We sell garden tools and want a robotic lawn mower that finds its way by corrected satellite positioning (RTK), for owners who won't bury a boundary wire.
It will use the charging dock that we already make.

1. Volume is 30,000 a year. Aim for a works cost of 400 euros, without the dock.
2. Mow a lawn of 1,500 m² every two days, working 8 hours a day with charging included.
3. Recognise people, pets and objects before touching them, in daylight and at dusk.
4. The owner sets the cutting height by phone, at least from 25 to 50 mm.
5. Along a wall on one side, leave no more than 25 mm of grass uncut.
6. Climb a grass slope of 35 %.
7. Run on 18 V for 0.8 hours of mowing per charge, at a mean draw of 86 W.
8. Stay within 720 mm long, 530 mm wide and 270 mm high, to park under the dock's roof. One person lifts it, so 13.5 kg at most.
9. The dock's tongue is 54 mm wide and 14 mm thick, with a contact on each narrow edge and its middle 118 mm above the ground. It enters the mower's front and gives 20 V, 3 A.
10. It stays outdoors from spring to autumn, in sun and rain. Owners will hose its underside.
11. Meet EN 50636-2-107 for robotic mowers, including the stop control and the response to lifting and obstruction.
12. The owner can change blades and battery with ordinary hand tools.

# The design

**What the lawn asks of the machine**

1. **Slope.** At the 13.5 kg limit, a 35 % slope pulls back with 44 N, and rolling on grass (taken as a tenth of the load) adds 12 N. On wheels of 110 mm radius that is 56 × 0.11 = 6.2 N m.

2. **Area.** A 220 mm cut at 0.46 m/s covers 364 m²/h, or about 310 with 15 % overlap. The lawn then takes about 4.8 h, or six runs of 0.8 h. Refilling after each takes at least 69 Wh / 60 W = 1.15 h, so the round takes about 12 of the 16 hours allowed. A wider disc would save time that isn't needed, and draw more power.

3. **Energy.** 86 W × 0.8 h is 69 Wh. A pack of ten cells, 18 V and 6 Ah, holds 108 Wh, and still 86 when a fifth is lost. One of 4 Ah would hold 72 when new but 58 then, 11 too few. Computer, camera, receiver and radio take 10.5 W, which leaves about 75 W for mowing and driving. The pack is full at 21 V and the dock gives 20 V, so the main board has a boost stage.

**Turning on the spot with two motors**

4. Two rear wheels drive and steer by their speed difference, and two casters carry the nose. Each wheel needs 3.1 N m on the slope. An 18 V, 30 W gearmotor of 81:1 gives 3.5 rated and 7 peak at 40 rpm. Four driven wheels would grip better, but two more gearmotors work against the cost aim.

5. The casters stand 270 mm apart. A single middle caster would flatten the grass just ahead of the main disc. The right one still rolls over part of the strip that the edge disc cuts.

6. Each wheel sits on a 12 mm stainless shaft in two 6001 bearings. If the whole weight lands on one wheel with a shock factor of three, 400 N acts 19.5 mm outside the outer bearing's middle. That is 7.8 N m and 46 MPa, where 303 stainless yields at 190 or more. The outer bearing sees about 1.2 kN, and a 6001 bears 2.4 at rest.

**Cutting to the wall**

7. The main disc ends 110 mm from the centre line, but the wheels reach 212 mm, so alone it would leave over 100 mm at a wall. Shifted far enough to the right, its shield would reach into the right caster's swing. So a second disc, 110 mm in cut, stands on the right at y −176. It reaches −231, and the guard's bar ends at −250: 19 mm stay uncut.

8. Its blades run that close to the outside, so a comb with 6 mm gaps lies under them, with a wall behind and fins in front. Its side toward the chassis is open, for changing the blades.

9. The edge cutter's height is set by hand. A knob turns a helical cam that lifts the motor's sleeve 10 mm per 60 degrees. A second powered lift would cost a motor, a driver and a sensor.

**Raising a spinning deck**

10. The main motor hangs in a cup that slides 40 mm on two 8 mm rods. An M8 screw moves it. A belt or rack would need a brake, whereas a 1.25 mm pitch has a lead angle of about 3 degrees and holds by any friction above 0.06. Whether vibration makes it creep is to be tested. A 240 rpm gearmotor through 24 and 40 teeth gives 144 rpm, or 3 mm/s.

11. The deck, about 1.2 kg, hangs some 77 mm ahead of the rods. Bushes 26 mm long take 12 × 77 / 26 = 36 N at each end. At a friction of 0.2 the lift needs about 26 N, and the drive is rated at 80. One rod runs in a round bush and the other in a slot, so that moulding scatter doesn't bind the deck. An EPDM bellows closes the opening round the cup.

**Keeping water out**

12. The main board, radio and vision computer sit in a tub under one lid. Sixteen screws outside the seal squeeze a 4 mm sponge cord into a 2.8 mm groove, by 30 %. Screws for the outer covers end in blind bosses. Seven sealed sockets on the lid let the covers come off without opening it.

13. The vision computer makes 6 W. It hangs under a die-cast finned plate that closes a window in the lid, so the heat leaves without outside air blowing through the housing.

**Seeing, and being stopped**

14. A stereo camera with a 60 mm baseline looks forward and 13 degrees down, with a lamp below it for dusk. A scanning laser would cost more and stand higher. The antenna is a flat disc on the tail, with its top at 243.5 mm.

15. The bumper is the last resort. At 0.46 m/s and 3 m/s² the mower needs 35 mm to stop, and the bumper has 7.5 mm of travel.

16. Lifted, each caster stem drops 8 mm and takes its magnet away from a sensor. If only the tail is lifted they stay up, so the inertial sensor must notice the tilt, which is to be tested. The stop button has two magnets and two separate sensor channels.

**Making 30,000 a year**

- Housings: injection moulded. Glass-filled PP for the stiff tub, PC-ABS for the flat lid, and ASA for covers in the sun. Walls are mostly 2.5 mm, 3 in the lid and 3.5 in the tub, with draft.
- Wheels: PP centres with a TPE tread moulded on, driven by twelve ribs.
- Loaded pieces (cup, tower, flanges, discs): PA6-GF30. The bearing seats in the wheel flanges and caster sockets are bored after moulding.
- Edge sleeve, cam, lift nut and gears: acetal.
- Blades: five per mower, 150,000 a year, stamped from 420 stainless, hardened and ground.
- Lead screw: headed and rolled. Hubs: sintered. Wheel shafts: turned. Caster stems: bent rod.
- Gaskets: die-cut foam.
- Bought: motors, battery, camera, receiver, radio, computer, bearings, seals, springs' wire and screws.

**Cables**

- The wheel motors' cables run along the tub's walls to sockets on the main board.
- The deck and edge motors each have slack for their travel.
- The pod's wires have a loop, so the hood lifts before they are unplugged.

**Assembly**

1. Fit the battery plug and both wheel drives into the tub, then the boards.
2. Fit bellows, rods, deck and lift tower.
3. Fit console, sockets and heat spreader to the lid, and close it on its seal.
4. Add the casters, then the top cover with edge unit and charging socket, and plug them in.
5. Add the hood with its pod, wheels, guard and bumper.
6. Fit the edge shield, discs, blades and comb from below.
7. Add tail, antenna and fenders, and last the battery.

For service, the battery comes out below behind six screws. Blades hang on single shoulder screws.

**Check against the brief**

1. Cost: not costed. The 400 euros stay open until parts, moulds and assembly are priced. Rear drive only and a camera instead of a laser serve it; the motor that the edge cutter's height needs works against it.
2. 1,500 m² in two days: about 12 of 16 hours on paper, without turns. To be tested.
3. Recognition: to be tested ahead. The camera sees nothing beside or behind, so how the mower turns and backs without touching anyone must be worked out.
4. Height: met at the main disc, 20 to 60 mm. Missed at the edge disc, which is set by hand and goes no lower than 50 mm. A motor must set it too, down to 25 mm with the bell under its hub clear of the ground, which costs what the knob saved.
5. Wall: 19 mm with the guard's bar against the wall, after a second pass for the strip between the discs. RTK is good to about 20 mm and can't hold a gap of 6, so the bar must glide along the wall. Whether it does so without tripping the sensor that the guard still lacks is to be tested.
6. Slope: torque met, 3.1 of 3.5 N m. Grip on wet grass is to be tested.
7. Energy: met, 69 of 108 Wh with a new pack, and of 86 when a fifth is lost.
8. Size and mass: met as drawn, about 645 × 477 × 244 mm of 720 × 530 × 270, and 12 of 13.5 kg. The longer bumper brings the length to about 695 mm; the mass and width that the changes add are to be worked out.
9. Dock: height and section met. The throat is 58 × 17 mm at its narrowest, and sprung contacts press on both edges. Reach isn't shown: the tongue must stand out about 51 mm past the short nose and 101 past the longer one. Its length isn't in the brief and must be asked for; the fit is then to be tested.
10. Rain and hosing: to be tested. Sun: the covers are ASA, but how hot the vision computer gets under a sunlit hood has to be calculated before release.
11. Safety standard: missed. The bumper has 7.5 of the 44 mm that braking and reaction take, and a push from the side isn't felt; the trade-offs say what both need. The rest is to be tested.
12. Blades and battery: met, with a 3 mm hex key and a cross-head screwdriver.

**Trade-offs**

- The edge disc cuts at 50, 60 or 70 mm only, so a short lawn keeps a taller border until a motor sets it lower.
- An 11 mm strip stays uncut between the two cutting circles. Beside a wall it needs a second pass, shifted to one side.
- The bumper reaches its stop before the mower stands, and it doesn't feel a push from the side. Its nose must move forward and its travel grow by at least 50 mm (35 to brake, 9 for 0.02 s of reaction, and a reserve), with the lower edge raised to clear the foot of a 35 % slope; the dock's tongue must still reach in. Down a 35 % slope gravity alone pulls at 3.2 m/s², more than the 3 m/s² of braking reckoned with, so the mower must brake harder and drive slower there; how slow, and whether the grass gives that grip, is to be worked out and tested. Guard and skirt must also yield sideways onto sensors that stop wheels and blades at a firm push, but not at the light touch of a wall alongside.

The model below still has the short bumper, the fixed guard and the knob. I won't release it until all three are changed.

design.py (build123d, millimetres) builds the pieces and their assembly, and ends with product, the parts list, where each made piece names the folder of its shop programs. Its other words: bodies: what moves as one, the first standing still; joins: how the copies of a body hold; joints: a tree, each at 0 in the pose drawn; stops: copies that meet at the end of a range; couples: gears, screws, belts and cables; followers: pushed along until they touch; rolls: how it runs on the floor; springs: their two ends; cables: drawn only; order: each copy with the way it comes from, and how far; show: about six seconds of the product at work; along: threaded on before the wire is fixed; yearly: how many are made in a year; spec: the ratings, loads, sizes and flows of such a product; drives: what moves each axis; unit: two parts of one bought reducer or screw. Part 1 of 4:

FILE: design.py
"""Robotic lawn mower with satellite antenna, stereo camera and edge cutter. x forward, y left, z up, origin under the rear axle."""

from math import atan2, cos, pi, radians, sin, sqrt, tan

from build123d import *


ADD, CUT, COMMON = Mode.ADD, Mode.SUBTRACT, Mode.INTERSECT
SIDES = (-1, 1)  # right, left


def both(points):
    """Places on the left, each followed by its twin on the right."""
    return [(x, side * y) for x, y in points for side in (1, -1)]


def around(radius, count, start=0, centre=(0, 0)):
    return [(centre[0] + radius * cos(radians(start + 360 * k / count)), centre[1] + radius * sin(radians(start + 360 * k / count))) for k in range(count)]


def whole(half):
    """The corners (x, y, radius) of a symmetric plan, from those of its left half."""
    return half + [(x, -y, r) for x, y, r in reversed(half) if y]


def oblong(x0, x1, y0, y1, radius=0):
    return [(x1, y1, radius), (x0, y1, radius), (x0, y0, radius), (x1, y0, radius)]


# Mouldings and their screws
WALL, CHASSIS_WALL, DRAFT = 2.5, 3.5, 1
BOSS, PILOT, CLEAR = 8.4, 3.3, 4.6  # for thread-forming screws of 4.2
SMALL_BOSS, SMALL_PILOT, SMALL_CLEAR = 6, 2.3, 3.3  # for those of 2.9
SHEET_CLEAR = 3.4  # for M3 and 2.9 screws, in sheet metal
BOARD = 1.6
GRIP = 0.08
GLUE = 0.15  # by how much a seat is over the size of what is bonded
LEAD_IN = 0.6
FOAM, FOAM_GROOVE, FOAM_SEAL = 2, 1.4, (-2, -6)  # foam gaskets, their grooves, and their edges from the opening that they seal

# Drive wheels; z of their pieces points outward, from the wheel's face or from the seat on the tub
WHEEL_R, WHEEL_FACE, WHEEL_WIDTH = 110, 212, 44
CENTRE_R, RIM_R, TREAD_R, DISH_R, CAP_R = 87.5, 94, 100, 73, 17.5
SPOKES, TEETH, WHEEL_TURN = 5, 18, 3
WEB_Z, WEB, NUT_WELL = -24, 3.5, 30
RIM_KEYS, RIM_KEY = 12, (2, 2.4)  # ribs under the tread: number, width and height
SEAT_Y, SEAT_BORE, SEAT_SQUARE = 152, 45.6, 55
FLANGE, FLANGE_HUB, REDUCER_PCD, WHEEL_RATIO = 4, 30, 40, 81
WHEEL_BEARINGS, HUB_WASHER_Z, HUB_WASHER, SHAFT_FLAT, STUB_FLAT = (4.5, 14.5), 31, 5, 5.1, 4
FLANGE_SEATS = [(28, WHEEL_BEARINGS[0] + 8, 0.5), (28, WHEEL_BEARINGS[1], FLANGE_HUB - 0.5)]  # size, floor and mouth
SHAFT_STUB, SHAFT_COLLAR, SHAFT_SHOULDER, SHAFT_END, SHAFT_FLAT_FROM = -10, 2.5, 38.5, 55, 22
SHAFT_SIZES, HUB_NECK = (10, 16, 12, 10), 16  # across stub, collar, bearing seat and thread; the seal's track

# Chassis tub and sealed lid
TUB_PLAN = whole([(400, 70, 15), (350, 118, 20), (80, 118, 12), (58, 140, 12), (-52, 140, 12), (-66, 85, 12), (-108, 85, 12), (-128, 65, 12)])
WELL, FLOOR, RIM, STEP_X, TUB_TAPER = 60, 96, 156, 44, 2.5
INSIDE = FLOOR + CHASSIS_WALL
RIM_OUT, RIM_DEPTH, GROOVE, GROOVE_DEPTH = 7, 6, (-4, 0.4), 2.8
EARS = [(409.5, 0), *both([(382.5, 102), (310, 129), (232, 129), (150, 129), (43, 151), (-41, 151), (-125.5, 83)]), (-136.5, 0)]
LID, LID_TOP, HUMP = 3, 195, oblong(-92, 258, -72, 72, 20)
BAY, BAY_TOP = oblong(-110, -34, -61, 61, 8), 126
BAY_SCREWS = [*both([(-88, 72), (-44, 72)]), (-120.5, 0), (-23.5, 0)]
RADIO_AT, RADIO_SCREWS, RADIO_Z = (-72, -18), [(-94, -18), (-50, -18)], 140
BATTERY_PLUG, PANEL_THREAD, PANEL_FLAT = (-72, 36), 16, 7  # M16 x 1, as on the power key
BATTERY_KEY = oblong(-1.5, 1.5, 9, 11.5)
REAR_BOSSES, REAR_BOSS_X, REAR_Z = (-42, 42), -138, 78
MAIN_BOARD_AT, MAIN_BOARD_SIZE, MAIN_BOARD_Z = (315, 0), (112, 156), 110
MAIN_BOARD_HOLES = [(x, y) for x in (-51, 51) for y in (-73, 0, 73)]
VISION_AT, VISION_Z, SPREADER_HOLES, VISION_HOLES = (318, 0), RIM + LID, both([(-32, 50), (32, 50)]), both([(-22, 28), (22, 28)])
VISION_WINDOW, VISION_CASE = oblong(-29, 29, -36, 36, 4), 7
PLUGS = {  # the main board's sockets
    "battery": (-43, 54), "left wheel": (-43, 32), "cutter": (-42, 4.5), "right wheel": (-43, -32), "edge": (-43, -54),
    "deck": (-36, 70), "antenna": (-22, 70), "key": (-10, 70), "console": (2, 70), "stop A": (16, 70), "stop B": (29, 70),
    "rain": (48, 58), "charge": (47, 44), "left caster": (48, 28), "bumper": (48, 14), "lamp": (48, -14), "right caster": (48, -54),
    "lift": (-30, -70), "radio": (-10, -70), "vision": (15, -70),
}
PORTS = {  # the lid's sealed sockets: place, and the way that the plug's cable leaves
    "edge": (302, -98, 180), "right caster": (328, -98, -90), "charge": (312, -72, 0), "rain": (302, 98, 90), "left caster": (328, 98, 90), "pod": (312, 72, 0), "key": (30, 86, 180),
}
PORT_THREAD, PORT_FLAT, PORT_TAIL, PORT_TOP, BOOT_Z, BOOT = 12, 5.25, 11, 12, 20, 22  # M12 x 1
GROMMET_HOLE, WIRE_HOLE, WIRE_PITCH = 14, 10, 2.6  # each lets its cable's plug pass; the smaller takes three wires
CONSOLE_LEAD, BREATHER = (143, 0), (180, 98)
NOSE_NOTCH, RAIN_HOLE = (413, -62), (280, 136)

# Casters
CASTER_X, CASTER_Y, TRAIL, ROLLER_R, ROLLER_HALF = 363, 135, 25, 40, 27
STEM_D, STEM_BEND, STEM_OUT, STEM_OVER, STEM_TOP, STEM_TIP = 8, 10, 40, 83, 143.5, -24.6
STEM_PIN_Z, AXLE_PIN_Y, ROLLER_SEAT, STEM_DROP, STEM_THREADS = 97.9, 16.6, 13.5, 8, (10.5, 11)
SOCKET_TURN, SOCKET_SCREWS, SOCKET_POSTS, SWIVEL_BEARINGS, SLEEVE_TOP = 46, both([(-54, 12)]), both([(0, 24)]), (101, 118), 125.5
SOCKET_SEATS = [(24, SWIVEL_BEARINGS[0] + 6, SWIVEL_BEARINGS[0]), (24, SWIVEL_BEARINGS[1], SWIVEL_BEARINGS[1] + 6)]  # size, floor and mouth
ROLLER_SEATS = [(22, ROLLER_SEAT - 7, ROLLER_SEAT)]

# Main cutter and its lift, drawn at the highest cut
DECK_X, CUT_HEIGHT, LIFT = 195, 60, 40
DISC_R, BLADE_PIVOT, DISC_HUB_Z, DISC_SCREWS = 94, 84.6, 70.5, around(14.5, 3, 60)
BLADE_LENGTH, BLADE_WIDTH, BLADE, BLADE_EYE, BLADE_HOLE, BLADE_BEVEL, SHOULDER, SHOULDER_D = 35, 18, 0.8, 10, 6.5, 20, 1.6, 5.5
SHIELD_R, CUP_Z, CUP_TOP, CUP_R, CUTTER_SCREWS = 116, 88.5, 183, 33, around(21, 4, 45)
CHIMNEY_R, CHIMNEY_TOP, RING_Z, RING = 50, 126, 127.6, 3.5
RING_SCREWS = both([around(61, 1, angle)[0] for angle in (27, 67, 113, 153)])  # the rear heads stand between the ribs of the cup's arm at the lowest cut
LIFT_X, ROD_Y, ROD_D, ROD_Z, ROD_LENGTH, ROD_END_PLAY, BUSH = 118, 31, 8, 101, 87, 1.1, 26
GEAR_TEETH, PINION_TEETH, MODULE, GEAR_Z, GEAR_FACE, LIFT_PITCH = 40, 24, 1, 108, 6, 1.25
LIFT_MOTOR_X = LIFT_X - MODULE * (GEAR_TEETH + PINION_TEETH) / 2
TOWER_Z, TOWER_TOP, TOWER_SCREWS = 117, 191, both([(72, 30), (116, 54)])
LIFT_JOURNAL, LIFT_SQUARE, LIFT_COLLAR, LIFT_THREAD, LIFT_END = 5, 5.5, (114, 116.5), 183, 189
LIFT_BEARING_Z, NUT_Z, NUT_SCREWS, HOME_MAGNET = 101, 169, (-13, 13), (0, 62)

# Edge cutter, drawn at its middle height
EDGE_X, EDGE_Y, TURRET_R, TURRET_Z, TURRET_TOP, KNOB_R, KNOB_TOP = 186, -176, 46, 166, 172, 31, 187
EDGE_CUT, EDGE_STEP, KNOB_TURN, EDGE_PIVOT = 60, 10, 60, 29.3
SLEEVE_Z, SLEEVE_R, LUG_Z, CAM_Z, CAM_R, EDGE_SCREWS = 74.5, 21, 135, 112, (24.4, 27.4), around(13, 3, 90)
GUIDE_SCREWS, DETENT_AT, KNOB_Z = around(40.3, 3, 30), (32.6, 210), 165.5
DETENT_BALL, DETENT_Z, DETENT_SPRING_Z = 5, 163.9, 144
STRIP_Y, STRIP_Z, STRIP_SCREWS = -58.5, 54, (-54, 33, 55)
STATOR_SCREWS = around(13, 3, 30)
COMB_Z, COMB_TOP, COMB_ENDS, COMB_BAR, COMB_BARS = 52, 55.5, (-62, 74), 5, range(-55, 23, 11)
COMB_SCREWS = [(x, y) for x in (-59, 66) for y in (-44, 22)]
COMB_PEGS = [(66, y) for y in COMB_BARS if (66, y) not in COMB_SCREWS]  # they hold the other fins' tips in the shield
BELL_R, EDGE_DOME = 22.5, 37.5

# Top cover and hood
BAND_Z, TRAY_Z, RAIL_Z, CHANNEL_Z, COVER_REAR = 130, 141, 222, 208, 89
FLANK = [(203.5, 146.5), (163, 181), (89, RAIL_Z)]  # three points of the arc, y and z
COVER_PLAN = whole([(465, 0, 1200), (459, 102, 30), (389, 200, 64), (152, 200, 8), (124, 163, 25), (COVER_REAR, 163, 4)])
HOOD_Z, HOOD_LIP = 140, 6.5
HOOD_ROWS = [  # height, then the corners of the contour: middle of the nose, crease, shoulder
    (HOOD_Z + HOOD_LIP, (468.5, 0, 1200), (462.5, 103, 34), (391, 203.5, 68)),
    (165, (428, 0, 750), (418, 104, 30), (358, 183, 60)),
    (181, (390, 0, 540), (376, 105, 22), (326, 163, 48)),
    (195, (349, 0, 400), (330, 105, 20), (296, 141, 34)),
    (206, (307, 0, 310), (283, 101, 16), (264, 122, 20)),
    (217, (255, 0, 210), (226, 84, 12), (214, 99, 12)),
]
HOOD_EDGE = [(168, 208, 0), (120, 171, 8), (123, 153, 6), (153, 146, 20), (243, 147, 14), (272, 108, 14), (276, 0, 800), (272, -108, 14), (238, -163, 12), (238, -195, 6), (258, -209, 0)]
HOOD_SCREWS = [(200, 158), *both([(296, 158), (420, 108)])]
HATCH, HATCH_Z, HATCH_X, HATCH_HOOK = oblong(203, 266, -45, 45, 7), 202, 234, 21
HATCH_SCREWS = both([(HATCH_X, 30)])
HATCH_NOTCH = oblong(234, 249, -61, -50)
RAIN_AT, RAIN_PORT, RAIN_Z, RAIN_PINS = (246, 178), oblong(-12, 12, -12, 12, 6), 152, (-4, 4)
SIDE_PANEL = [(COVER_REAR + 5, 120), (127, 120), (127, 152), (COVER_REAR + 5, 163)]  # the raised field beside each wheel, x and z

# Bumper, right guard, nose socket
BUMPER_PLAN = whole([(501, 0, 1500), (496, 116, 14), (410, 227, 70), (100, 227, 0)])
SKIRT_Z, CREASE_Z, SKIRT_TOP, LEDGE_Z, NOSE_Z = 56, 96, 128, 93.5, 68
BUMPER_GROOVES, BUMPER_TRAVEL = (17, 51, 85, 119, 154), 7.5
NOSE_RIBS, NOSE_RIB_Z = (500, 499, 497, 492, 466), 61  # x of the rib behind each groove, and the height of their heels
SKIRT_FIELD, SKIRT_FACET, FACET_Z = (197, 352, 2.5, 23), [(215, 224), (100, 213), (100, 240), (215, 240)], 80  # the label's field runs along x and up the skirt
GUARD_BAR, GUARD_FACET = (88.6, 298, 3, 10), (150, -250, 81)  # the bar's ends, how far it stands out and its bevels; where the roof starts to fall to the rear
BUMPER_POSTS, BUMP_MAGNET = [(230, 185), (366, -184), *both([(404, 160)])], (386, 0, 92.4)
SPRING_Y, SPRING_Z, SPRING_FROM, SPRING_TO = 58, 104, 398.7, 440
GUARD_Y, GUARD_Z, GUARD_SCREWS, GUARD_WELL = -247, 59, [(262, -174), (318, -182)], (128, -148, 168)
SOCKET_X, SOCKET_Z, SOCKET_DEPTH, SOCKET_LUGS, CONTACT_Y = 463.5, 118, 42, both([(442, 49)]), 20
CONTACT, CONTACT_WIDTH, CONTACT_LEGS, CONTACT_BENDS, CONTACT_BEND_R, CONTACT_EYE, CONTACT_HOLE = 0.5, 12, (12, 22, 6), (98, -40), 1.5, 5, 3.2

# Tail, antenna, fenders
TAIL_ROWS = [(149, -146, 108, 80), (177, -145, 107, 79), (180, -144.8, 101, 78.8), (189, -144, 99, 78.2), (205, -122, 92, 72)]  # height, rear, half widths at the side and at the rear
TAIL_TOP, PLATFORM_Z, TAIL_GROOVES, KEY_AT = 205, 220, (18.5, 55.5), (52, 60)
ANTENNA_X, ANTENNA_R, ANTENNA_Z, ANTENNA_TOP = -42, 76, 219.5, 243.5
ANTENNA_SCREWS, RECEIVER_SCREWS, RECEIVER_Z = around(45, 3), around(50, 3, 60), 218
ANTENNA_LEAD, RECEIVER_SOCKET = (0, 40), (-30, 40)
FENDER_ARC, FENDER_Y, FENDER_LIP = [(-20, 241), (40, 234), (100, 203)], (157, 197), 8.5
FENDER_FIELD = (-4, 34)
FENDER_FOOT, FENDER_SCREWS = 172, [(24, 126), (52, 126)]

# Console and stop button
CONSOLE, CONSOLE_TOP, PANEL = oblong(52, 187, -42, 42, 12), 230.5, oblong(56, 138, -38, 38, 9)
CONSOLE_SEAL, PANEL_PLAY, FOIL = (3, -0.7), 0.2, 0.2
STOP_X, STOP_TOP, STOP_Z, STOP_TRAVEL = 163, 241, 217, 6
STOP_SPRINGS, STOP_MAGNETS, STOP_MAGNET, STOP_DRAIN = (-9, 9), (-23, 23), 8, oblong(-3, 3, 0, 2)
CONSOLE_SCREWS, DISPLAY_AT, DISPLAY_Z, DISPLAY_HOLES = both([(63, 31), (174, 30)]), (102, 0), 220, both([(-28, 29), (28, 29)])
KEYS, DIGITS, DISPLAY_PLUG = [(-17, y) for y in (-21, -7, 7, 21)], [(10, y) for y in (13.5, 4.5, -4.5, -13.5)], (26, 0)
KEY_HOLE, KEY_HEIGHT = 12, 8.5  # the switches' stems end 0.2 under the foil

# Camera pod: z along the view, y up, x to the robot's left
POD_AT, POD_TILT, POD_SHEAR, POD_SEAM = (433.5, 0, 160), 13, 15, -51
POD_SECTION = [(46, 0, 3), (46, 22, 1), (56, 22, 7), (56, 63, 9), (-56, 63, 9), (-56, 22, 7), (-46, 22, 1), (-46, 0, 3)]
POD = Plane(origin=POD_AT, x_dir=(0, 1, 0), z_dir=(cos(radians(POD_TILT)), 0, -sin(radians(POD_TILT))))
LENS_Y, BASELINE, LAMP_Y, LAMP_SCREWS = 42, 60, 12, (-36, 36)
POD_SCREWS, BRACKET_Z, BRACKET, FOOT_Z, FOOT_SCREWS, CAMERA_SCREWS = (-45.5, 45.5), -36, 2, -60, (-20, 20), (-20, 20)
POD_FOAM, POD_SEAL = 1.6, (2.2, 0.2)  # the seam's gasket, and its edges from the shells' outside
FOOT_Y, BRACKET_BEND, BRACKET_LEADS, BRACKET_PORT, POD_SCREW_SEAT = 2.85, 2, (20, LENS_Y), 14, 1.7

# Coil springs: outer diameter, wire, fitted length
DETENT_SPRING, BUMPER_SPRING, STOP_SPRING = (4.6, 0.6, DETENT_Z - 1.83 - DETENT_SPRING_Z), (10, 0.9, SPRING_TO - SPRING_FROM), (6.5, 0.6, STOP_TOP - WALL - STOP_Z + STOP_TRAVEL)

# Hall boards: x and y of the chip, height of the bosses, turn, and whether the chip faces down
# The chip is surely on above 35.5 mT and surely off below 15. Near and far, the magnets give it: bumper 46 and 5, deck 47 and 0, stop 69 and 13, casters 66 and 6.
# The stop button trips after 3.9 of its 6 mm; rocked down at one end only, it gives the nearer chip 46.
HALL_SIZE, HALL_HOLES, HALL_CHIP, HALL_PLUG = (32, 16), (-12, 12), (0, 3), (0, -4.5)
HALL_TUB = [(BUMP_MAGNET[0] + 2, 0, 102.7, -90, True), (DECK_X, HOME_MAGNET[1], 124.6, 180, False)]  # bumper, deck
HALL_LID = [(STOP_X, y, 203.5, -90, False) for y in STOP_MAGNETS]  # the stop button's two channels
HALL_COVER = [(CASTER_X, side * CASTER_Y, 151.5, 90 + side * SOCKET_TURN, True) for side in SIDES]  # over the casters' stems


def hall_place(x, y, z, turn, down):
    return Pos(x, y, z + BOARD * down) * Rot(Z=turn) * Rot(Y=180 * down) * Pos(0, -HALL_CHIP[1])


def hall_screws(boards):
    """The tops of their bosses."""
    return [(*tuple((hall_place(*board) * Pos(x, 0)).position)[:2], board[2]) for board in boards for x in HALL_HOLES]


def caster_place(side):
    return Pos(CASTER_X, side * CASTER_Y) * Rot(Z=side * SOCKET_TURN)


def on_casters(points):
    return [tuple((caster_place(side) * Pos(point)).position)[:2] for side in SIDES for point in points]


def shifted(points, by):
    return [(x + by[0], y + by[1]) for x, y in points]


# ---------------------------------------------------------------- features


def contour(corners, z=0, inset=0):
    """A closed line at height z through corners (x, y) or (x, y, radius), moved inward by inset."""
    points = [Vector(c[0], c[1], z) for c in corners]
    hand = 1 if sum(a.cross(b).Z for a, b in zip(points, points[1:] + points[:1])) > 0 else -1
    turns = []
    for k, point in enumerate(points):
        arrive, leave = (point - points[k - 1]).normalized(), (points[(k + 1) % len(points)] - point).normalized()
        bend = atan2(arrive.cross(leave).Z, arrive.dot(leave))
        point += Vector(0, 0, hand).cross(arrive + leave) * (inset / (1 + cos(bend)))
        radius = corners[k][2] if len(corners[k]) > 2 else 0
        radius = radius and max(radius - inset * hand * (1 if bend > 0 else -1), 0.5)
        reach = radius * tan(abs(bend) / 2)
        turns.append((point - arrive * reach, point + (leave - arrive).normalized() * radius * (1 / cos(bend / 2) - 1) if radius else None, point + leave * reach))
    edges = []
    for turn, following in zip(turns, turns[1:] + turns[:1]):
        if turn[1] is not None:
            edges.append(Edge.make_three_point_arc(*turn))
        edges.append(Edge.make_line(turn[2], following[0]))
    return Wire(edges)


class Lofted(BasePartObject):
    """A solid through closed lines."""

    def __init__(self, lines, smooth=False, mode=ADD):
        super().__init__(Solid.make_loft(lines, ruled=not smooth), mode=mode)


class Drafted(Lofted):
    """A plan raised through levels (height, inset)."""

    def __init__(self, corners, *levels, plane=Plane.XY, mode=ADD):
        super().__init__([plane * contour(corners, z, inset) for z, inset in levels], mode=mode)


class Rib(Drafted):
    """A wall from a to b that thickens from its tip to its root."""

    def __init__(self, a, b, thickness, tip, root, mode=ADD):
        along = Vector(b) - Vector(a)
        super().__init__(oblong(0, along.length, -thickness / 2, thickness / 2), (tip, 0), (root, -abs(root - tip) * tan(radians(0.6))), plane=Plane(a, along, (0, 0, 1)), mode=mode)


class Turned(BasePartObject):
    """A section (r, z) or (r, z, radius) revolved about z."""

    def __init__(self, section, mode=ADD):
        super().__init__(Solid.revolve(Face(Plane.XZ * contour(section)), 360, Axis.Z), mode=mode)


class Post(Turned):
    """A boss, or with CUT a cored hole: d across at its tip, wider toward its root."""

    def __init__(self, d, tip, root, draft=DRAFT, mode=ADD):
        super().__init__([(0, tip), (d / 2, tip), (d / 2 + abs(root - tip) * tan(radians(draft)), root), (0, root)], mode=mode)


class Bore(Post):
    """A parallel hole or seat."""

    def __init__(self, d, start, end):
        super().__init__(d, start, end, draft=0, mode=CUT)


class Pilot(Turned):
    """The cored hole for a thread-forming screw, with a lead-in at its mouth."""

    def __init__(self, d, floor, mouth):
        way, lean = (1 if mouth > floor else -1), abs(mouth - floor) * tan(radians(0.55)) / 2
        super().__init__([(0, floor), (d / 2 - lean, floor), (d / 2 + lean, mouth - way * 0.5), (d / 2 + lean + 0.4, mouth), (0, mouth)], mode=CUT)


class Seat(Turned):
    """A parallel seat with a lead-in at its mouth."""

    def __init__(self, d, floor, mouth):
        way, wide = (1 if mouth > floor else -1), d / 2 + LEAD_IN
        super().__init__([(0, floor), (d / 2, floor), (d / 2, mouth - way * LEAD_IN), (wide, mouth), (wide, mouth + way), (0, mouth + way)], mode=CUT)


def seat(d, floor, mouth):
    """The wall (r, z) of the bored seat for a bearing of diameter d."""
    return [((d - GRIP) / 2, floor), ((d - GRIP) / 2, mouth)]


def flat(corners, plane=Plane.XY):
    """A sketch of one closed line."""
    return plane * Face(contour(corners))


def d_section(d, flat_at, z=0):
    """The sketch of a shaft or bore with a flat on its +x side."""
    half = sqrt(d * d / 4 - flat_at * flat_at)
    return Face(Wire([Edge.make_three_point_arc((flat_at, half, z), (-d / 2, 0, z), (flat_at, -half, z)), Edge.make_line((flat_at, -half, z), (flat_at, half, z))]))


def gasket_groove(opening, face, way):
    """The groove for a foam gasket round an opening, sunk that way from a face."""
    (inside, outside), floor = FOAM_SEAL, face + way * FOAM_GROOVE
    with BuildPart() as groove:
        Drafted(opening, (floor, outside - 0.7), (face - way, outside - 0.8))
        Drafted(opening, (floor, inside + 0.7), (face - way, inside + 0.8), mode=CUT)
    return groove.part


def foam_gasket(opening):
    with BuildPart() as gasket:
        for inset, mode in zip(FOAM_SEAL[::-1], (ADD, CUT)):
            Drafted(opening, (0, inset), (FOAM, inset), mode=mode)
    return gasket.part


def under_arc(points, base, plane):
    """The sketch of all that lies between an arc through three points and the height base."""
    first, last = points[0], points[-1]
    return plane * Face(Wire([Edge.make_three_point_arc(*points), *Wire.make_polygon([last, (last[0], base), (first[0], base), first], close=False).edges()]))


# ---------------------------------------------------------------- covers


def saddle(inset, drop):
    """The roof between the two curved flanks, which falls away to the rear."""
    flank = [(y, z - 1.2 * drop) for y, z in FLANK]
    top = flank[-1][1]
    right = [(-y, z) for y, z in flank]
    with BuildPart() as body:
        section = Wire([Edge.make_three_point_arc(*flank), Edge.make_line(flank[-1], right[-1]), Edge.make_three_point_arc(*right), *Wire.make_polygon([right[0], (right[0][0], 90), (flank[0][0], 90), flank[0]], close=False).edges()])
        extrude(Plane.YZ.offset(COVER_REAR - 10) * Face(section), 210, dir=(1, 0, 0))
        side = [(70, 90), (70, 194 - drop), (152, top - 0.2, 110), (257 - inset / 2, top - 0.2), (285 - inset / 2, top - 27), (285, 90)]
        extrude(flat(side, Plane.XZ), 220, both=True, mode=COMMON)
    return body.part


def cover_body(wall):
    """The top cover as a solid, or with a wall the room inside it."""
    low = LEDGE_Z + 2.5 - wall
    with BuildPart() as roof:
        add(saddle(wall, wall))
        Drafted([(60, 230), (200, 230), *HOOD_EDGE[:-1], (258, -209), (250, -230), (60, -230)], (low, wall - 1.2), (RAIL_Z + 1, wall + 1), mode=COMMON)
        channel = whole([(290, 57, 0), (150, 57, 60), (70, 88, 0)])
        Drafted(channel, (CHANNEL_Z - wall, 2 - wall), (RAIL_Z + 1, -wall), mode=CUT)
        Drafted(HATCH_NOTCH, (CHANNEL_Z + 2.5 - wall, 0.5 - wall), (RAIL_Z + 1, -wall), mode=CUT)
    with BuildPart() as ledge:  # under the hood's left tail
        add(saddle(wall, wall + 4))
        Drafted(oblong(70, 186, 120, 230), (low, wall - 1.5), (RAIL_Z, wall + 0.5), mode=COMMON)
    with BuildPart() as body:
        with Locations((270, 0, low)):
            Box(420, 440, TRAY_Z - wall - low, align=(Align.CENTER, Align.CENTER, Align.MIN))
        add([roof.part, ledge.part])
        Drafted(COVER_PLAN, (low - 1, wall - 0.6), (RAIL_Z + 1, wall + 1.7), mode=COMMON)
        with Locations((EDGE_X, EDGE_Y)):
            Post(2 * (TURRET_R + 0.5 + wall), TURRET_Z - wall, RAIL_Z + 1, draft=2, mode=CUT)
            Post(2 * (TURRET_R - 0.5 - wall), TURRET_Z - wall, low)
            Turned([(0, TURRET_Z - wall - 1), (TURRET_R - 1.5 - wall, TURRET_Z - wall - 1), (TURRET_R - 1.6 - wall, TURRET_Z - wall + 1), (36 - wall / 2, TURRET_TOP - wall), (0, TURRET_TOP - wall)])
        Drafted(HATCH, (HATCH_Z - wall, 0.2 - wall), (CHANNEL_Z + 1, -wall), mode=CUT)
    return body.part


def make_top_cover():
    under = TRAY_Z - WALL
    with BuildPart() as port:  # the rain sensor's well, which rises into the hood's window
        with Locations(RAIN_AT):
            Drafted(RAIN_PORT, (TRAY_Z - 1, -2.6), (185, -1.8))
        add(saddle(0, 3.5), mode=COMMON)
    with BuildPart() as panels:
        Drafted(COVER_PLAN, (BAND_Z, -0.8), (170, -0.1))
        Drafted(COVER_PLAN, (BAND_Z, 1.5), (170, 2.2), mode=CUT)
        extrude(flat(SIDE_PANEL, Plane.XZ), 200, both=True, mode=COMMON)
    with BuildPart() as room:
        add(cover_body(WALL))
        with Locations(*shifted(GUIDE_SCREWS, (EDGE_X, EDGE_Y))):
            Post(BOSS - 0.4, BAND_Z, TURRET_TOP, draft=0.6, mode=CUT)
        with Locations(GUARD_WELL[:2]):
            Post(BOSS, GUARD_WELL[2], RAIL_Z, mode=CUT)
    with BuildPart() as cover:
        add(cover_body(0))
        add(room.part, mode=CUT)
        add(panels.part)
        # the band stops above the skirts, and goes down only behind the bumper's notch
        extrude(flat([(-240, 80), (-240, BAND_Z), (-128, BAND_Z), (-103, LEDGE_Z + 2), (103, LEDGE_Z + 2), (128, BAND_Z), (240, BAND_Z), (240, 80)], Plane.YZ), 480, dir=(1, 0, 0), mode=CUT)
        Drafted(oblong(70, 420, -135, 135), (80, 0), (BAND_Z, 0), mode=CUT)
        Drafted(oblong(440, 480, -42.3, 42.3), (80, -1), (SOCKET_Z + 16.3, 0), mode=CUT)
        # room for the lid and its screws
        Drafted(TUB_PLAN, (BAND_Z - 1, -RIM_OUT - 2.2), (RIM + LID + 2, -RIM_OUT - 1.5), mode=CUT)
        Drafted(HUMP, (RIM + LID, -5.5), (LID_TOP + 1, -2), mode=CUT)
        with Locations(*[ear for ear in EARS if ear[0] > COVER_REAR]):
            Post(14.5, RIM + LID + 4.2, BAND_Z - 1, mode=CUT)
        with Locations(Pos(PORTS["edge"][:2])):  # an arch for the edge motor's cable
            Drafted(oblong(-40, -20, -4, 4), (RIM, -1), (RIM + LID + BOOT_Z + 4, 0), mode=CUT)
        with Locations(*both([(CASTER_X, CASTER_Y)])):  # a dome over each caster's nut and magnet keeps spray from its Hall board
            Post(20.4, STEM_TOP + 1.5, TRAY_Z - 1)
            Post(12.4, STEM_TOP + 4.7, STEM_TOP)
            Post(17, STEM_TOP, under - 1, mode=CUT)
            Post(9.6, STEM_TOP + 3.5, STEM_TOP - 1, mode=CUT)
        with Locations(*[spot[:2] for spot in hall_screws(HALL_COVER)]):
            Post(SMALL_BOSS, HALL_COVER[0][2], TRAY_Z - 0.5)
            Pilot(SMALL_PILOT, TRAY_Z + 1, HALL_COVER[0][2])
        with Locations(*on_casters(SOCKET_POSTS), *HOOD_SCREWS):
            Bore(CLEAR, under - 1, TRAY_Z + 1)
        with Locations(NOSE_NOTCH, RAIN_HOLE):
            Bore(11, under - 1, TRAY_Z + 1)
        # console, hatch and knob
        Drafted(CONSOLE, (LID_TOP - 2, -2), (RAIL_Z, -2.5), mode=CUT)
        with Locations(*HATCH_SCREWS):
            Bore(CLEAR, HATCH_Z - 4, HATCH_Z + 1)
        with Locations((HATCH_X, 0)), PolarLocations(HATCH_HOOK, 2):
            Drafted(oblong(-3, 0.05, -4.5, 4.5), (HATCH_Z - WALL, 0), (HATCH_Z + 1, -0.06), mode=CUT)
        with Locations((EDGE_X, EDGE_Y)):
            Bore(2 * KNOB_R + 0.6, TURRET_Z - 4, TURRET_TOP + 1)
            with Locations(*GUIDE_SCREWS):
                Pilot(PILOT, TURRET_Z - 0.5, BAND_Z)
            with PolarLocations(39.5, 3, -90 - KNOB_TURN, 3 * KNOB_TURN), Locations(Pos(0, 0, 170.3) * Rot(Y=30)):
                Box(5, 1.4, 1.4, mode=CUT)  # the three height marks
        for start in (-90 - KNOB_TURN, -90):  # and the arcs between them
            groove = Pos(EDGE_X, EDGE_Y) * Rot(Z=start + 8) * flat([(38.8, 171.5), (39, 169.7), (40, 169.1), (40.2, 171.5)], Plane.XZ)
            revolve(groove, Axis((EDGE_X, EDGE_Y, 0), (0, 0, 1)), KNOB_TURN - 16, mode=CUT)
        # posts for the bumper, the guard and the nose socket
        with Locations(*BUMPER_POSTS):
            Post(BOSS, SKIRT_TOP - WALL - 0.4, under + 0.5, draft=0.6)
            Post(BOSS, TRAY_Z + 3, TRAY_Z - 0.5)
            Pilot(PILOT, TRAY_Z + 0.5, SKIRT_TOP - WALL - 0.4)
        with Locations(*GUARD_SCREWS, *SOCKET_LUGS):
            Post(BOSS, SKIRT_TOP, under + 0.5)
            Post(BOSS, TRAY_Z + 3.5, TRAY_Z - 0.5)
            Pilot(PILOT, TRAY_Z + 1.5, SKIRT_TOP)
        with Locations(GUARD_WELL[:2]):
            Pilot(PILOT, GUARD_WELL[2] + 16, GUARD_WELL[2])
        add(port.part)
        with Locations(RAIN_AT):
            Drafted(RAIN_PORT, (RAIN_Z, 1), (190, 0.3), mode=CUT)
            Drafted(RAIN_PORT, (under - 1, 0), (RAIN_Z - 3, 0.4), mode=CUT)
            with Locations(*[(x, 0) for x in RAIN_PINS]):
                Bore(2.5 - GRIP, RAIN_Z - 4, RAIN_Z + 1)
            with Locations((0, -6)):  # an overflow keeps the puddle 2 deep
                Post(6, RAIN_Z + 2, RAIN_Z - 1)
                Bore(3, RAIN_Z - 4, RAIN_Z + 3)
    return cover.part


def hood_body(wall):
    """The hood's dome, or with a wall the room under it."""
    rows = [(z - 1.15 * wall, whole([*corners, (100, corners[-1][1], 0)])) for z, *corners in HOOD_ROWS]
    lip_z, lip_plan = rows[0]
    with BuildPart() as body:
        Lofted([contour(lip_plan, lip_z, 0.55 * wall), *[contour(plan, z) for z, plan in rows[1:]]], smooth=True)
        Drafted(lip_plan, (HOOD_Z - wall, 0.6 * wall - 2.5), (lip_z, 0.55 * wall))
    return body.part


def pod_seat(wall):
    """The pocket in the hood that the pod stands in, grown by wall."""
    with BuildPart() as pocket:
        Drafted(whole([(436.5, 47.2, 3), (372, 47.2, 6), (344, 29.5, 3)]), (150, -wall), (215, -wall - 1.3))
        split(bisect_by=Plane(origin=POD.from_local_coords((0, -wall, 0)), z_dir=POD.y_dir))
    return pocket.part


def make_hood():
    with BuildPart() as room:
        add(hood_body(WALL))
        add(pod_seat(WALL), mode=CUT)
        with Locations(*HOOD_SCREWS):
            Post(BOSS, TRAY_Z, 200, draft=0.6, mode=CUT)
    with BuildPart() as pilots:
        with Locations(*HOOD_SCREWS):
            Post(PILOT - 0.3, 190, TRAY_Z - 1, draft=0.5)
        add(hood_body(WALL + 0.3), mode=COMMON)
    with BuildPart() as hood:
        add(hood_body(0))
        add([room.part, pod_seat(0)], mode=CUT)
        add(pilots.part, mode=CUT)
        Drafted([(490, 230), (200, 230), *HOOD_EDGE, (490, -230)], (HOOD_Z - 1, 1.4), (RAIL_Z, 0), mode=COMMON)
        with Locations(RAIN_AT):
            Drafted(RAIN_PORT, (150, -0.2), (195, -1), mode=CUT)
        with Locations(POD * Pos(0, 0, FOOT_Z) * Rot(X=-90)):
            Bore(WIRE_HOLE + 5, -4, 1)
            with Locations(*[(x, 0) for x in FOOT_SCREWS]):
                Bore(CLEAR + 0.4, -4, 1)
    return hood.part


def make_hatch():
    with BuildPart() as hatch:
        Drafted(HATCH, (HATCH_Z, 0.5), (CHANNEL_Z, 0.7))
        Drafted(HATCH, (HATCH_Z, 2.3), (CHANNEL_Z - 2, 2.5), mode=CUT)
        Drafted(oblong(HATCH_X - 40, HATCH_X + 40, -4, 4), (HATCH_Z - 1, -0.1), (CHANNEL_Z - 2, 0), mode=CUT)  # notches to prise it by
        catch = HATCH_Z - WALL - 0.05
        hook = [(0.05, CHANNEL_Z - 1), (0, catch), (0.55, catch - 0.25), (0.55, catch - 0.6), (-0.3, catch - 2.4), (-1.1, catch - 2.4), (-1.25, CHANNEL_Z - 1)]
        for turn in (0, 180):  # two snap hooks
            extrude(Pos(HATCH_X, 0) * Rot(Z=turn) * flat(shifted(hook, (HATCH_HOOK, 0)), Plane.XZ), 4, both=True)
    return hatch.part


def tail_body(wall):
    def plan(rear, half, corner):
        return whole([(COVER_REAR - 1, half, 4), (rear + 0.8 * (half - corner), half, 8), (rear, corner, 14)])

    with BuildPart() as platform:
        Lofted([contour(whole([(COVER_REAR - front, 64, 4), (58, half, 12), (rear, half, 4)]), z - wall, wall) for z, front, rear, half in ((TAIL_TOP - 8, 2.2, -26, 91), (PLATFORM_Z, 2.8, -3, 88))])
        with Locations((ANTENNA_X, 0)):
            Post(2 * (ANTENNA_R + 1.5 + wall), TAIL_TOP - 12, PLATFORM_Z + 1, mode=CUT)
    with BuildPart() as body:
        Lofted([contour(plan(*row), z - wall, wall + (z - TAIL_ROWS[0][0]) / 60) for z, *row in TAIL_ROWS])
        add(platform.part)
        for y in TAIL_GROOVES:
            with Locations(*both([(0, y)])):
                Drafted(oblong(-160, ANTENNA_X - sqrt(ANTENNA_R**2 - (y - 12) ** 2) + 6, -11, 11), (TAIL_TOP - 8 - wall, -wall), (TAIL_TOP + 1, -wall - 2), mode=CUT)
    return body.part


def make_tail_cover():
    with BuildPart() as cover:
        add(tail_body(0))
        add(tail_body(WALL), mode=CUT)
        Drafted(oblong(-74, 100, -120, 120), (140, -5), (RIM + LID, 0), mode=CUT)  # it stands on the lid's shelf
        Drafted(HUMP, (RIM, -5.5), (LID_TOP + 1, -2), mode=CUT)
        Drafted(CONSOLE, (LID_TOP - 2, -1.7), (PLATFORM_Z + 1, -2.2), mode=CUT)
        with Locations((ANTENNA_X, 0)):
            with Locations(ANTENNA_LEAD):
                Bore(22, TAIL_TOP - 4, TAIL_TOP + 1)
            with Locations(*ANTENNA_SCREWS):
                Bore(CLEAR, TAIL_TOP - 4, TAIL_TOP + 1)
        with Locations(KEY_AT):
            Bore(PANEL_THREAD + 0.3, PLATFORM_Z - 4, PLATFORM_Z + 1)
    return cover.part


def bumper_body(wall):
    with BuildPart() as body:
        Drafted(BUMPER_PLAN, (SKIRT_Z - wall, wall - wall / 8), (CREASE_Z - wall / 4, 5 + wall), (SKIRT_TOP - wall, 26 + wall / 2))
        notch = [(104 + wall / 2, LEDGE_Z - wall), (134 + wall * 1.4, SKIRT_TOP + 4), (-134 - wall * 1.4, SKIRT_TOP + 4), (-104 - wall / 2, LEDGE_Z - wall)]
        extrude(flat(notch, Plane.YZ.offset(350)), 170, dir=(1, 0, 0), mode=CUT)
        Drafted(SKIRT_FACET, (FACET_Z - wall, -wall), (SKIRT_TOP, -wall - 6), mode=CUT)  # the left skirt turns inward over a ledge
    return body.part


def make_bumper():
    """The nose and the left skirt, in one piece."""
    with BuildPart() as grooves:
        with Locations(*both([(480, y) for y in BUMPER_GROOVES])):
            Drafted(oblong(-50, 30, -1, 1), (SKIRT_Z, 0), (SKIRT_TOP + 1, 0))
        add(bumper_body(0.8), mode=CUT)
    with BuildPart() as tongue:  # it closes the gap to the guard
        add(bumper_body(2))
        add(bumper_body(2 + WALL), mode=CUT)
        extrude(flat([(321, 80), (331, 78), (331.5, SKIRT_Z), (336.5, SKIRT_Z), (340, CREASE_Z), (353.5, 127), (349.2, 127), (345.6, 119), (333, 119), (321.5, CREASE_Z)], Plane.XZ.offset(180)), 60, dir=(0, -1, 0), mode=COMMON)
    with BuildPart() as ribs:  # their heels show under the nose
        for x, y in both(zip(NOSE_RIBS, BUMPER_GROOVES)):
            Lofted([contour(oblong(x - rear, x - front, y - half, y + half), z) for z, rear, front, half in ((NOSE_RIB_Z, 22, 17, 0.6), (NOSE_Z, 22.2, 1, 0.7), (SKIRT_TOP, 23, 0, 1.3))])
        add(bumper_body(WALL / 2), mode=COMMON)
    with BuildPart() as bumper:
        add(bumper_body(0))
        add(bumper_body(WALL), mode=CUT)
        add(grooves.part, mode=CUT)
        buffer = SPRING_FROM + BUMPER_TRAVEL + 0.1  # the cradles' walls end here, and take a blow to the tub's front
        window = whole([(BUMP_MAGNET[0] - 10, 13, 5), (buffer - 1.5, 13, 4), (buffer - 1.5, 70, 3), (418, 80, 6), (418, 100, 10), (379, 169, 20), (90, 169, 0)])
        Drafted(window, (SKIRT_Z, 0.6), (SKIRT_TOP + 1, -0.7), mode=CUT)
        extrude(flat([(90, 50), (332.5, 50), (336, CREASE_Z), (351, SKIRT_TOP + 2), (90, SKIRT_TOP + 2)], Plane.XZ.offset(140)), 100, dir=(0, -1, 0), mode=CUT)
        extrude(flat([(90, 50), (125, 50), (126, 78), (146, 110), (192, SKIRT_TOP + 2), (90, SKIRT_TOP + 2)], Plane.XZ.offset(-140)), 100, dir=(0, 1, 0), mode=CUT)
        extrude(flat([(446, 50), (458, NOSE_Z, 10), (520, NOSE_Z), (520, 50)], Plane.XZ), 240, both=True, mode=CUT)
        add([tongue.part, ribs.part])
        skirt, (rear, front, low, high) = Plane(origin=(0, BUMPER_PLAN[3][1], SKIRT_Z), x_dir=(-1, 0, 0), z_dir=(0, 8, 1)), SKIRT_FIELD
        Lofted([skirt * contour(oblong(-front, -rear, low, high - ramp, 3), depth, inset) for depth, inset, ramp in ((0.05, 0, 0), (-0.3, 0.4, 3.5))], mode=CUT)
        # slots, spring cradles and the magnet's seat
        with BuildSketch(Plane.XY.offset(SKIRT_TOP + 1)), Locations(*shifted(BUMPER_POSTS, (BUMPER_TRAVEL / 2 + 0.7, 0))):
            SlotCenterToCenter(BUMPER_TRAVEL + 1, BOSS + 0.5)
        extrude(amount=-WALL - 1.2, mode=CUT)
        with Locations(*both([(SPRING_TO, SPRING_Y)])):
            Drafted(oblong(buffer - SPRING_TO, WALL, -8, 8, 0.8), (LEDGE_Z - 1, -0.4), (SPRING_Z + 6, 0))
            Drafted(oblong(-40, 0, -5.4, 5.4), (LEDGE_Z, 0.2), (SPRING_Z + 7, -0.1), mode=CUT)
            Rib((-19, 0), (1, 0), 2, SPRING_Z - 5.1, LEDGE_Z - 1)
        with Locations(BUMP_MAGNET):
            Post(14.5, -WALL, 0)
            Post(14.5, 3, 0)
            Bore(10 + GLUE, 0, 4)
    return bumper.part


def guard_body(wall):
    plan = [(116, -132), (116, -230, 6), (88, -240, 2), (88, GUARD_Y, 2), (322, GUARD_Y, 14), (322, -229, 8), (340, -200, 3), (340, -132)]
    roof = [(-252, 50), (-252, 79 - 1.35 * wall), (-200 + 0.4 * wall, SKIRT_TOP - wall), (-130, SKIRT_TOP - wall), (-130, 50)]
    (rear, front, proud, bevel), back = GUARD_BAR, GUARD_Y + 5.5 + 0.5 * wall
    bar = [(front, back), (rear, back), (rear, GUARD_Y - 0.6, 1), (rear + bevel, GUARD_Y - proud), (front - bevel, GUARD_Y - proud), (front, GUARD_Y - 0.6, 1)]
    with BuildPart() as body:
        Drafted(plan, (GUARD_Z - wall, wall), (SKIRT_TOP + 1, wall + 1.2))
        Drafted(bar, (GUARD_Z - wall, wall), (84, wall + 0.7))
        extrude(flat(roof, Plane.YZ.offset(80)), 270, dir=(1, 0, 0), mode=COMMON)
        split(bisect_by=Plane(origin=GUARD_FACET, z_dir=(-0.08, -1.05, 1)).offset(-0.93 * wall), keep=Keep.BOTTOM)
        with Locations((EDGE_X, EDGE_Y)):
            Post(2 * (51.5 - wall), SKIRT_TOP - wall, 88, draft=8)
    return body.part


def make_guard():
    """The flat guard over the edge cutter."""
    with BuildPart() as guard:
        add(guard_body(0))
        add(guard_body(WALL), mode=CUT)
        # open toward the chassis and the caster
        Drafted([(100, -100), (100, -139), (138, -139), (146, -150), (240, -150), (250, -164), (350, -164), (350, -100)], (50, -0.7), (SKIRT_TOP + 1, 0.7), mode=CUT)
        extrude(flat([(-120, 50), (-231, 50), (-230, 95), (-198.6, SKIRT_TOP - WALL - 0.4), (-120, SKIRT_TOP - WALL - 0.4)], Plane.YZ.offset(305)), 40, dir=(1, 0, 0), mode=CUT)
        with Locations((EDGE_X, EDGE_Y)):
            Bore(2 * TURRET_R + 2.8, SKIRT_TOP - 3, SKIRT_TOP + 1)
        with Locations(*GUARD_SCREWS):
            Bore(CLEAR, SKIRT_TOP - 3, SKIRT_TOP + 1)
        with Locations(GUARD_WELL[:2]):
            Post(13, GUARD_WELL[2], SKIRT_TOP - 1)
            Post(8.8, GUARD_WELL[2] - WALL, SKIRT_TOP - 4, mode=CUT)
            Bore(CLEAR, GUARD_WELL[2] - 3, GUARD_WELL[2] + 1)
    return guard.part


def make_rear_guard():
    """The bump under the tail; z points to the rear, from the tub's wall."""
    plan, face = oblong(-21, 21, -62, 62, 9), -REAR_BOSS_X - 126.6
    with BuildPart() as guard:
        Drafted(plan, (0, 0), (13, 7), (17, 12))
        Drafted(plan, (-1, 2.3), (11.8, 9.2), (17 - WALL, 12.8), mode=CUT)
        with Locations(*[(0, y) for y in REAR_BOSSES]):
            Post(13, face, 16)
            Post(8.8, face + 2, 18, mode=CUT)
            Bore(CLEAR, face - 1, 18)
    return guard.part


def make_left_fender():
    inner, outer = FENDER_Y
    plan = [(-13, inner, 5), (87, inner, 4), (93, inner + 7, 4), (93, outer, 5), (-13, outer, 5)]

    def below(drop):
        return under_arc([(x, z - drop) for x, z in FENDER_ARC], 150, Plane.XZ)

    with BuildPart() as room:
        Drafted(plan, (190, WALL - 0.3), (245, WALL + 0.3))
        extrude(below(WALL + 0.1), 220, both=True, mode=COMMON)
    with BuildPart() as stay:
        Lofted([contour(oblong(14, 82, inner - 3.4, inner - 0.4), FENDER_FOOT + 1), contour(oblong(12.7, 83.3, inner + 0.8, inner + 3.8), 245)])
        extrude(below(1), 220, both=True, mode=COMMON)
    with BuildPart() as field:  # sunk into the outer lip
        Drafted(oblong(*FENDER_FIELD, outer - 0.7, outer + 2), (225, -0.2), (245, 0.1))
        extrude(below(2), 220, both=True, mode=COMMON)
    with BuildPart() as fender:
        Drafted(plan, (190, -0.3), (245, 0.3))
        extrude(below(0), 220, both=True, mode=COMMON)
        extrude(below(FENDER_LIP), 220, both=True, mode=CUT)
        add([room.part, field.part], mode=CUT)
        add(stay.part)
        Drafted(oblong(14.3, 75.7, 116, inner - 0.7, 2), (FENDER_FOOT, 0.1), (FENDER_FOOT + 3, 0))
        for x in (17, 38, 64):  # gussets
            Lofted([contour(oblong(x - 1.3, x + 1.3, 117, inner - 2), FENDER_FOOT + 2), contour(oblong(x - 0.9, x + 0.9, inner - 1.5, inner - 0.5), 200)])
        with Locations(*FENDER_SCREWS):
            Bore(CLEAR, FENDER_FOOT - 1, FENDER_FOOT + 4)
    return fender.part


def make_right_fender():
    with BuildPart() as fender:
        add(make_left_fender())
        mirror(about=Plane.XZ, mode=Mode.REPLACE)
    return fender.part


# ---------------------------------------------------------------- antenna, console and stop button


def make_antenna_base():
    flange = ANTENNA_Z + 2
    with BuildPart() as base:
        Turned([(0, TAIL_TOP), (68, TAIL_TOP, 1), (69, flange), (73.1, flange), (73.1, flange + 1.5), (72.4, flange + WALL), (71.8, flange + WALL), (71.7, flange + 8), (69.6, flange + 8), (69.4, flange + WALL), (66.7, flange + WALL), (65.7, TAIL_TOP + WALL, 1), (0, TAIL_TOP + WALL)])
        with Locations(*RECEIVER_SCREWS):
            Post(SMALL_BOSS, RECEIVER_Z, TAIL_TOP + 1)
            Pilot(SMALL_PILOT, TAIL_TOP + 2, RECEIVER_Z)
        with Locations(*ANTENNA_SCREWS):
            Bore(CLEAR, TAIL_TOP - 1, TAIL_TOP + 4)
        with Locations(ANTENNA_LEAD):
            Bore(GROMMET_HOLE, TAIL_TOP - 1, TAIL_TOP + 4)
    return base.part


def make_antenna_cap():
    inside, eaves = ANTENNA_R - 2.6, ANTENNA_TOP - 3.5
    with BuildPart() as cap:
        bead = [(inside, ANTENNA_Z + 2), (inside - 0.7, ANTENNA_Z + 1.9), (inside - 0.7, ANTENNA_Z + 1.5), (inside + 0.2, ANTENNA_Z)]  # snaps under the base's flange
        Turned([(ANTENNA_R, ANTENNA_Z), (ANTENNA_R - 0.8, eaves, 3), (30, ANTENNA_TOP, 600), (0, ANTENNA_TOP), (0, ANTENNA_TOP - WALL), (30, ANTENNA_TOP - WALL, 600), (inside - 1.6, eaves - WALL, 1), (inside - 1.35, ANTENNA_Z + 7.2), (inside - 0.05, ANTENNA_Z + 7.2), *bead])
    return cap.part


STOP_POCKET = oblong(STOP_X - 20.6, STOP_X + 20.6, -39, 39, 9)
STOP_FLOOR = STOP_Z - STOP_TRAVEL
KEEPER = oblong(-5, 5, 0, 3.5)

def make_console():
    foot, roof = LID_TOP + 1.2, CONSOLE_TOP - FOIL - WALL
    with BuildPart() as room:
        Drafted(CONSOLE, (foot - 1, 1.5), (roof, 2.6))
        Drafted(whole([(200, 50, 0), (STOP_X - 12, 50, 0), (STOP_X - 18.5, 39, 0), (STOP_X - 23.4, 33, 0)]), (STOP_FLOOR - WALL, 0.4), (CONSOLE_TOP, 0), mode=CUT)
    with BuildPart() as console:
        Drafted(CONSOLE, (foot, -1.2), (CONSOLE_TOP - 1, 0), (CONSOLE_TOP, 1))
        add(room.part, mode=CUT)
        Drafted(STOP_POCKET, (STOP_FLOOR, 0.2), (CONSOLE_TOP + 1, -0.15), mode=CUT)
        Drafted(PANEL, (CONSOLE_TOP - FOIL, 0), (CONSOLE_TOP + 1, 0), mode=CUT)
        with Locations(DISPLAY_AT):
            with Locations(*DIGITS):  # the webs between these windows carry the foil
                Drafted(oblong(-5.5, 5.5, -3.7, 3.7, 1), (roof - 1, 0), (CONSOLE_TOP, 0.1), mode=CUT)
            with Locations(*KEYS):
                Bore(KEY_HOLE, roof - 1, CONSOLE_TOP)
            with Locations(*DISPLAY_HOLES):
                Post(SMALL_BOSS, DISPLAY_Z + BOARD, roof + 0.5)
                Pilot(SMALL_PILOT, roof + 1, DISPLAY_Z + BOARD)
        for places, root in ((CONSOLE_SCREWS[:2], roof), (CONSOLE_SCREWS[2:], STOP_FLOOR - WALL)):
            with Locations(*places):
                Post(BOSS, LID_TOP, root + 0.5, draft=0.6)
                Pilot(PILOT, root, LID_TOP)
        with Locations(*[(STOP_X, y) for y in STOP_SPRINGS]):
            Post(4.4, STOP_FLOOR + 8, STOP_FLOOR - 0.5)
        for side in SIDES:  # windows for the stop button's keepers, and its pocket's drains
            for window, z in ((KEEPER, STOP_Z + 3), (STOP_DRAIN, STOP_FLOOR)):
                Drafted(window, (side * 38, 0), (side * 45, 0), plane=Plane.XZ.shift_origin((STOP_X, 0, z)), mode=CUT)
    return console.part


def make_console_gasket():
    with BuildPart() as gasket:
        for inset, mode in zip(CONSOLE_SEAL[::-1], (ADD, CUT)):
            Drafted(CONSOLE, (0, inset), (FOAM, inset), mode=mode)
    return gasket.part


def make_panel():
    with BuildPart() as panel:
        Drafted(PANEL, (0, PANEL_PLAY), (FOIL, PANEL_PLAY))
    return panel.part


def make_stop_button():
    plan, roof = oblong(-20, 20, -36, 36, 10), STOP_TOP - WALL
    with BuildPart() as button:
        Drafted(plan, (STOP_Z, -0.1), (STOP_TOP - 4, 0.4), (STOP_TOP, 3))
        Drafted(plan, (STOP_Z - 1, 2.1), (STOP_TOP - 4.8, 2.6), (roof, 4), mode=CUT)
        with Locations(*both([(0, 36.7)])):
            Drafted(oblong(-6, 6, -1.8, 1.8), (STOP_Z, 0), (STOP_Z + 3, 0.05))  # feet under the keepers
        with Locations(*[(0, y) for y in STOP_SPRINGS]):
            Post(4.4, roof - 8, roof + 0.5)
        with Locations(*[(0, y) for y in STOP_MAGNETS]):
            Post(STOP_MAGNET + 2.8, STOP_Z, roof + 0.5, draft=0.6)
            Bore(STOP_MAGNET + GLUE, STOP_Z - 1, STOP_Z + 3)
            Post(STOP_MAGNET - 1.6, roof, STOP_Z + 2.5, draft=0.6, mode=CUT)
    return button.part


def make_keeper():
    """Bonded into the console's side, over a foot of the stop button; z points outward."""
    with BuildPart() as keeper:
        Drafted(KEEPER, (36.6, 0.14), (42.1, 0.08))
    return keeper.part


# ---------------------------------------------------------------- camera pod


def pod_line(depth, inset):
    """The pod's section on the leaning plane that meets its floor at depth."""
    return Pos(0, 0, depth) * Rot(X=POD_SHEAR) * contour(POD_SEAM_LINE, 0, inset)


POD_SEAM_LINE = [(x, y / cos(radians(POD_SHEAR)), r) for x, y, r in POD_SECTION]
POD_WINDOW = oblong(-51.5, 51.5, 26.5, 58.5, 5)
LAMP = oblong(-42, 42, 4.5, 19.5, 2)
WINDOW_Z, LAMP_Z = 1.5, -4


def make_pod_front():
    wall_z = WINDOW_Z - WALL
    with BuildPart() as room:
        Lofted([pod_line(POD_SEAM - 1, WALL - 0.3), pod_line(0, WALL + 0.7)])
        Drafted(oblong(-70, 70, 23, 70), (wall_z, 0), (30, 0), mode=CUT)
        Drafted(oblong(-70, 70, -10, 23.2), (LAMP_Z - WALL, 0.2), (30, -0.4), mode=CUT)
        Drafted(oblong(-43, 43, 21.6, 24.4), (LAMP_Z - 4, 0), (3.4, 0.3))
    with BuildPart() as shell:
        Lofted([pod_line(POD_SEAM + 0.5, 0), pod_line(0, 0.9)])
        add(room.part, mode=CUT)
        Drafted(POD_WINDOW, (WINDOW_Z, 0), (20, -0.6), mode=CUT)
        Drafted(LAMP, (LAMP_Z, 0), (10, -0.3), mode=CUT)
        with Locations(*[(x, LENS_Y) for x in POD_SCREWS]):
            Post(9.6, BRACKET_Z, wall_z + 0.5, draft=0.6)
            Post(6, BRACKET_Z + POD_SCREW_SEAT, WINDOW_Z + 1, draft=0.6, mode=CUT)
            Bore(SMALL_CLEAR, BRACKET_Z - 1, BRACKET_Z + 4)
        with Locations(*[(side * BASELINE / 2, LENS_Y) for side in SIDES]):
            Bore(18, wall_z - 1, WINDOW_Z + 1)
        with Locations(*[(x, LAMP_Y) for x in LAMP_SCREWS]):
            Post(SMALL_BOSS, LAMP_Z - 11, LAMP_Z - 1)
            Pilot(SMALL_PILOT, LAMP_Z - 9.5, LAMP_Z)
        with Locations((0, LAMP_Y)):
            Drafted(oblong(-28, 28, -5, 5, 2), (LAMP_Z - 4, 0), (LAMP_Z + 1, 0.1), mode=CUT)
    return shell.part


def pod_back_body(wall):
    def spine(depth, foot, top):
        return contour([(foot, 0, 3), (25, top, 3), (-25, top, 3), (-foot, 0, 3)], depth, wall + 0.05 + (POD_SEAM - depth) / 60)

    with BuildPart() as body:
        Lofted([pod_line(POD_SEAM + 0.5 + wall / 2, wall * 0.9), pod_line(POD_SEAM - 13 + wall, wall + 0.5)])
        # the back slopes from the roof down to the shoulders
        extrude(flat([(64, -36.5 + 1.2 * wall), (20, -62 + 1.2 * wall), (20, -70), (64, -70)], Plane.YZ), 70, both=True, mode=CUT)
        Lofted([spine(-40, 43.6, 54), spine(-56, 43, 51.5), spine(-91 + wall, 28, 16 + wall / 2)])
        with Locations(Pos(0, 33.5, -73.5) * Rot(X=-135)):  # the shallow groove down its back
            Drafted(oblong(-16, 16, -32, 32, 2), (-2.4 - wall, 1 - wall), (3, -1 - wall), mode=CUT)
    return body.part


def make_pod_back():
    face = BRACKET_Z - BRACKET
    with BuildPart() as bosses:
        with Locations(*[(x, LENS_Y) for x in POD_SCREWS]):
            Post(SMALL_BOSS, face, -60)
        add(pod_back_body(WALL / 2), mode=COMMON)
        with Locations(*[(x, LENS_Y) for x in POD_SCREWS]):
            Post(SMALL_BOSS, face, face - 5)
    with BuildPart() as shell:
        add(pod_back_body(0))
        add(pod_back_body(WALL), mode=CUT)
        split(bisect_by=Plane(Pos(0, 0, POD_SEAM - 0.5) * Rot(X=POD_SHEAR)), keep=Keep.BOTTOM)
        add(bosses.part)
        with Locations(*[(x, LENS_Y) for x in POD_SCREWS]):
            Pilot(SMALL_PILOT, face - 7, face)
        with Locations(Pos(0, 0, FOOT_Z) * Rot(X=-90)):
            Bore(WIRE_HOLE, -1, 4)
            with Locations(*[(x, 0) for x in FOOT_SCREWS]):
                Bore(CLEAR, -1, 4)
    return shell.part


def make_pod_window():
    with BuildPart() as window:
        Drafted(POD_WINDOW, (0, 0.2), (1.5, 0.25))
    return window.part


def make_lamp_lens():
    with BuildPart() as lens:
        Drafted(LAMP, (0, 0.05), (1.8, 0.09))
        Drafted(oblong(-29, 29, 5.5, 18.5, 1.5), (1, 0), (4.2, 0.2))
        Drafted(oblong(-27, 27, 7.5, 16.5, 1), (0, 0), (2.2, 0.1), mode=CUT)
        with Locations(*[(x, LAMP_Y) for x in LAMP_SCREWS]):
            Bore(SMALL_CLEAR, -1, 3)
    return lens.part


# ---------------------------------------------------------------- wheels and rollers


def wheel_pockets(wall):
    """The five split spokes and the five bays between them, grown by wall."""
    with BuildPart() as bays:
        with PolarLocations(0, SPOKES, 180 / SPOKES):
            Drafted([(31, 0, 3), (90, -48.5), (90, 48.5)], (1, -wall - 0.3), (-9 - wall, 2.2 - wall))
        Turned([(0, 2), (DISH_R + 1.5 + 1.4 * wall, 2), (DISH_R - 8 + wall / 2, -9.5 - wall), (0, -9.5 - wall)], mode=COMMON)
    with BuildPart() as spokes:
        with PolarLocations(0, SPOKES):
            Drafted(whole([(90, 8.7, 0), (27, 12.8, 5), (15.5, 4.6, 0)]), (1, -wall - 0.3), (-6 - wall, 1.6 - wall))
        Turned([(0, 2), (DISH_R + 2 + 1.4 * wall, 2), (DISH_R - 6 + wall / 2, -6.5 - wall), (0, -6.5 - wall)], mode=COMMON)
    return [bays.part, spokes.part]


def serration(play=0):
    """The ten teeth by which the hub washer drives the wheel."""
    return [(r * cos(radians(36 * k + a)), r * sin(radians(36 * k + a)), 0.7) for k in range(10) for r, a in ((13 + play, -12), (15.4 + play, -6), (15.4 + play, 6), (13 + play, 12))]


def rim_keys():
    """The ribs by which the rim drives the tread."""
    wide, high = RIM_KEY
    with BuildPart() as keys:
        with PolarLocations(0, RIM_KEYS, 180 / RIM_KEYS):
            Rib((RIM_R - 1, 0), (RIM_R + high, 0), wide, -8, 2 - WHEEL_WIDTH)
    return keys.part
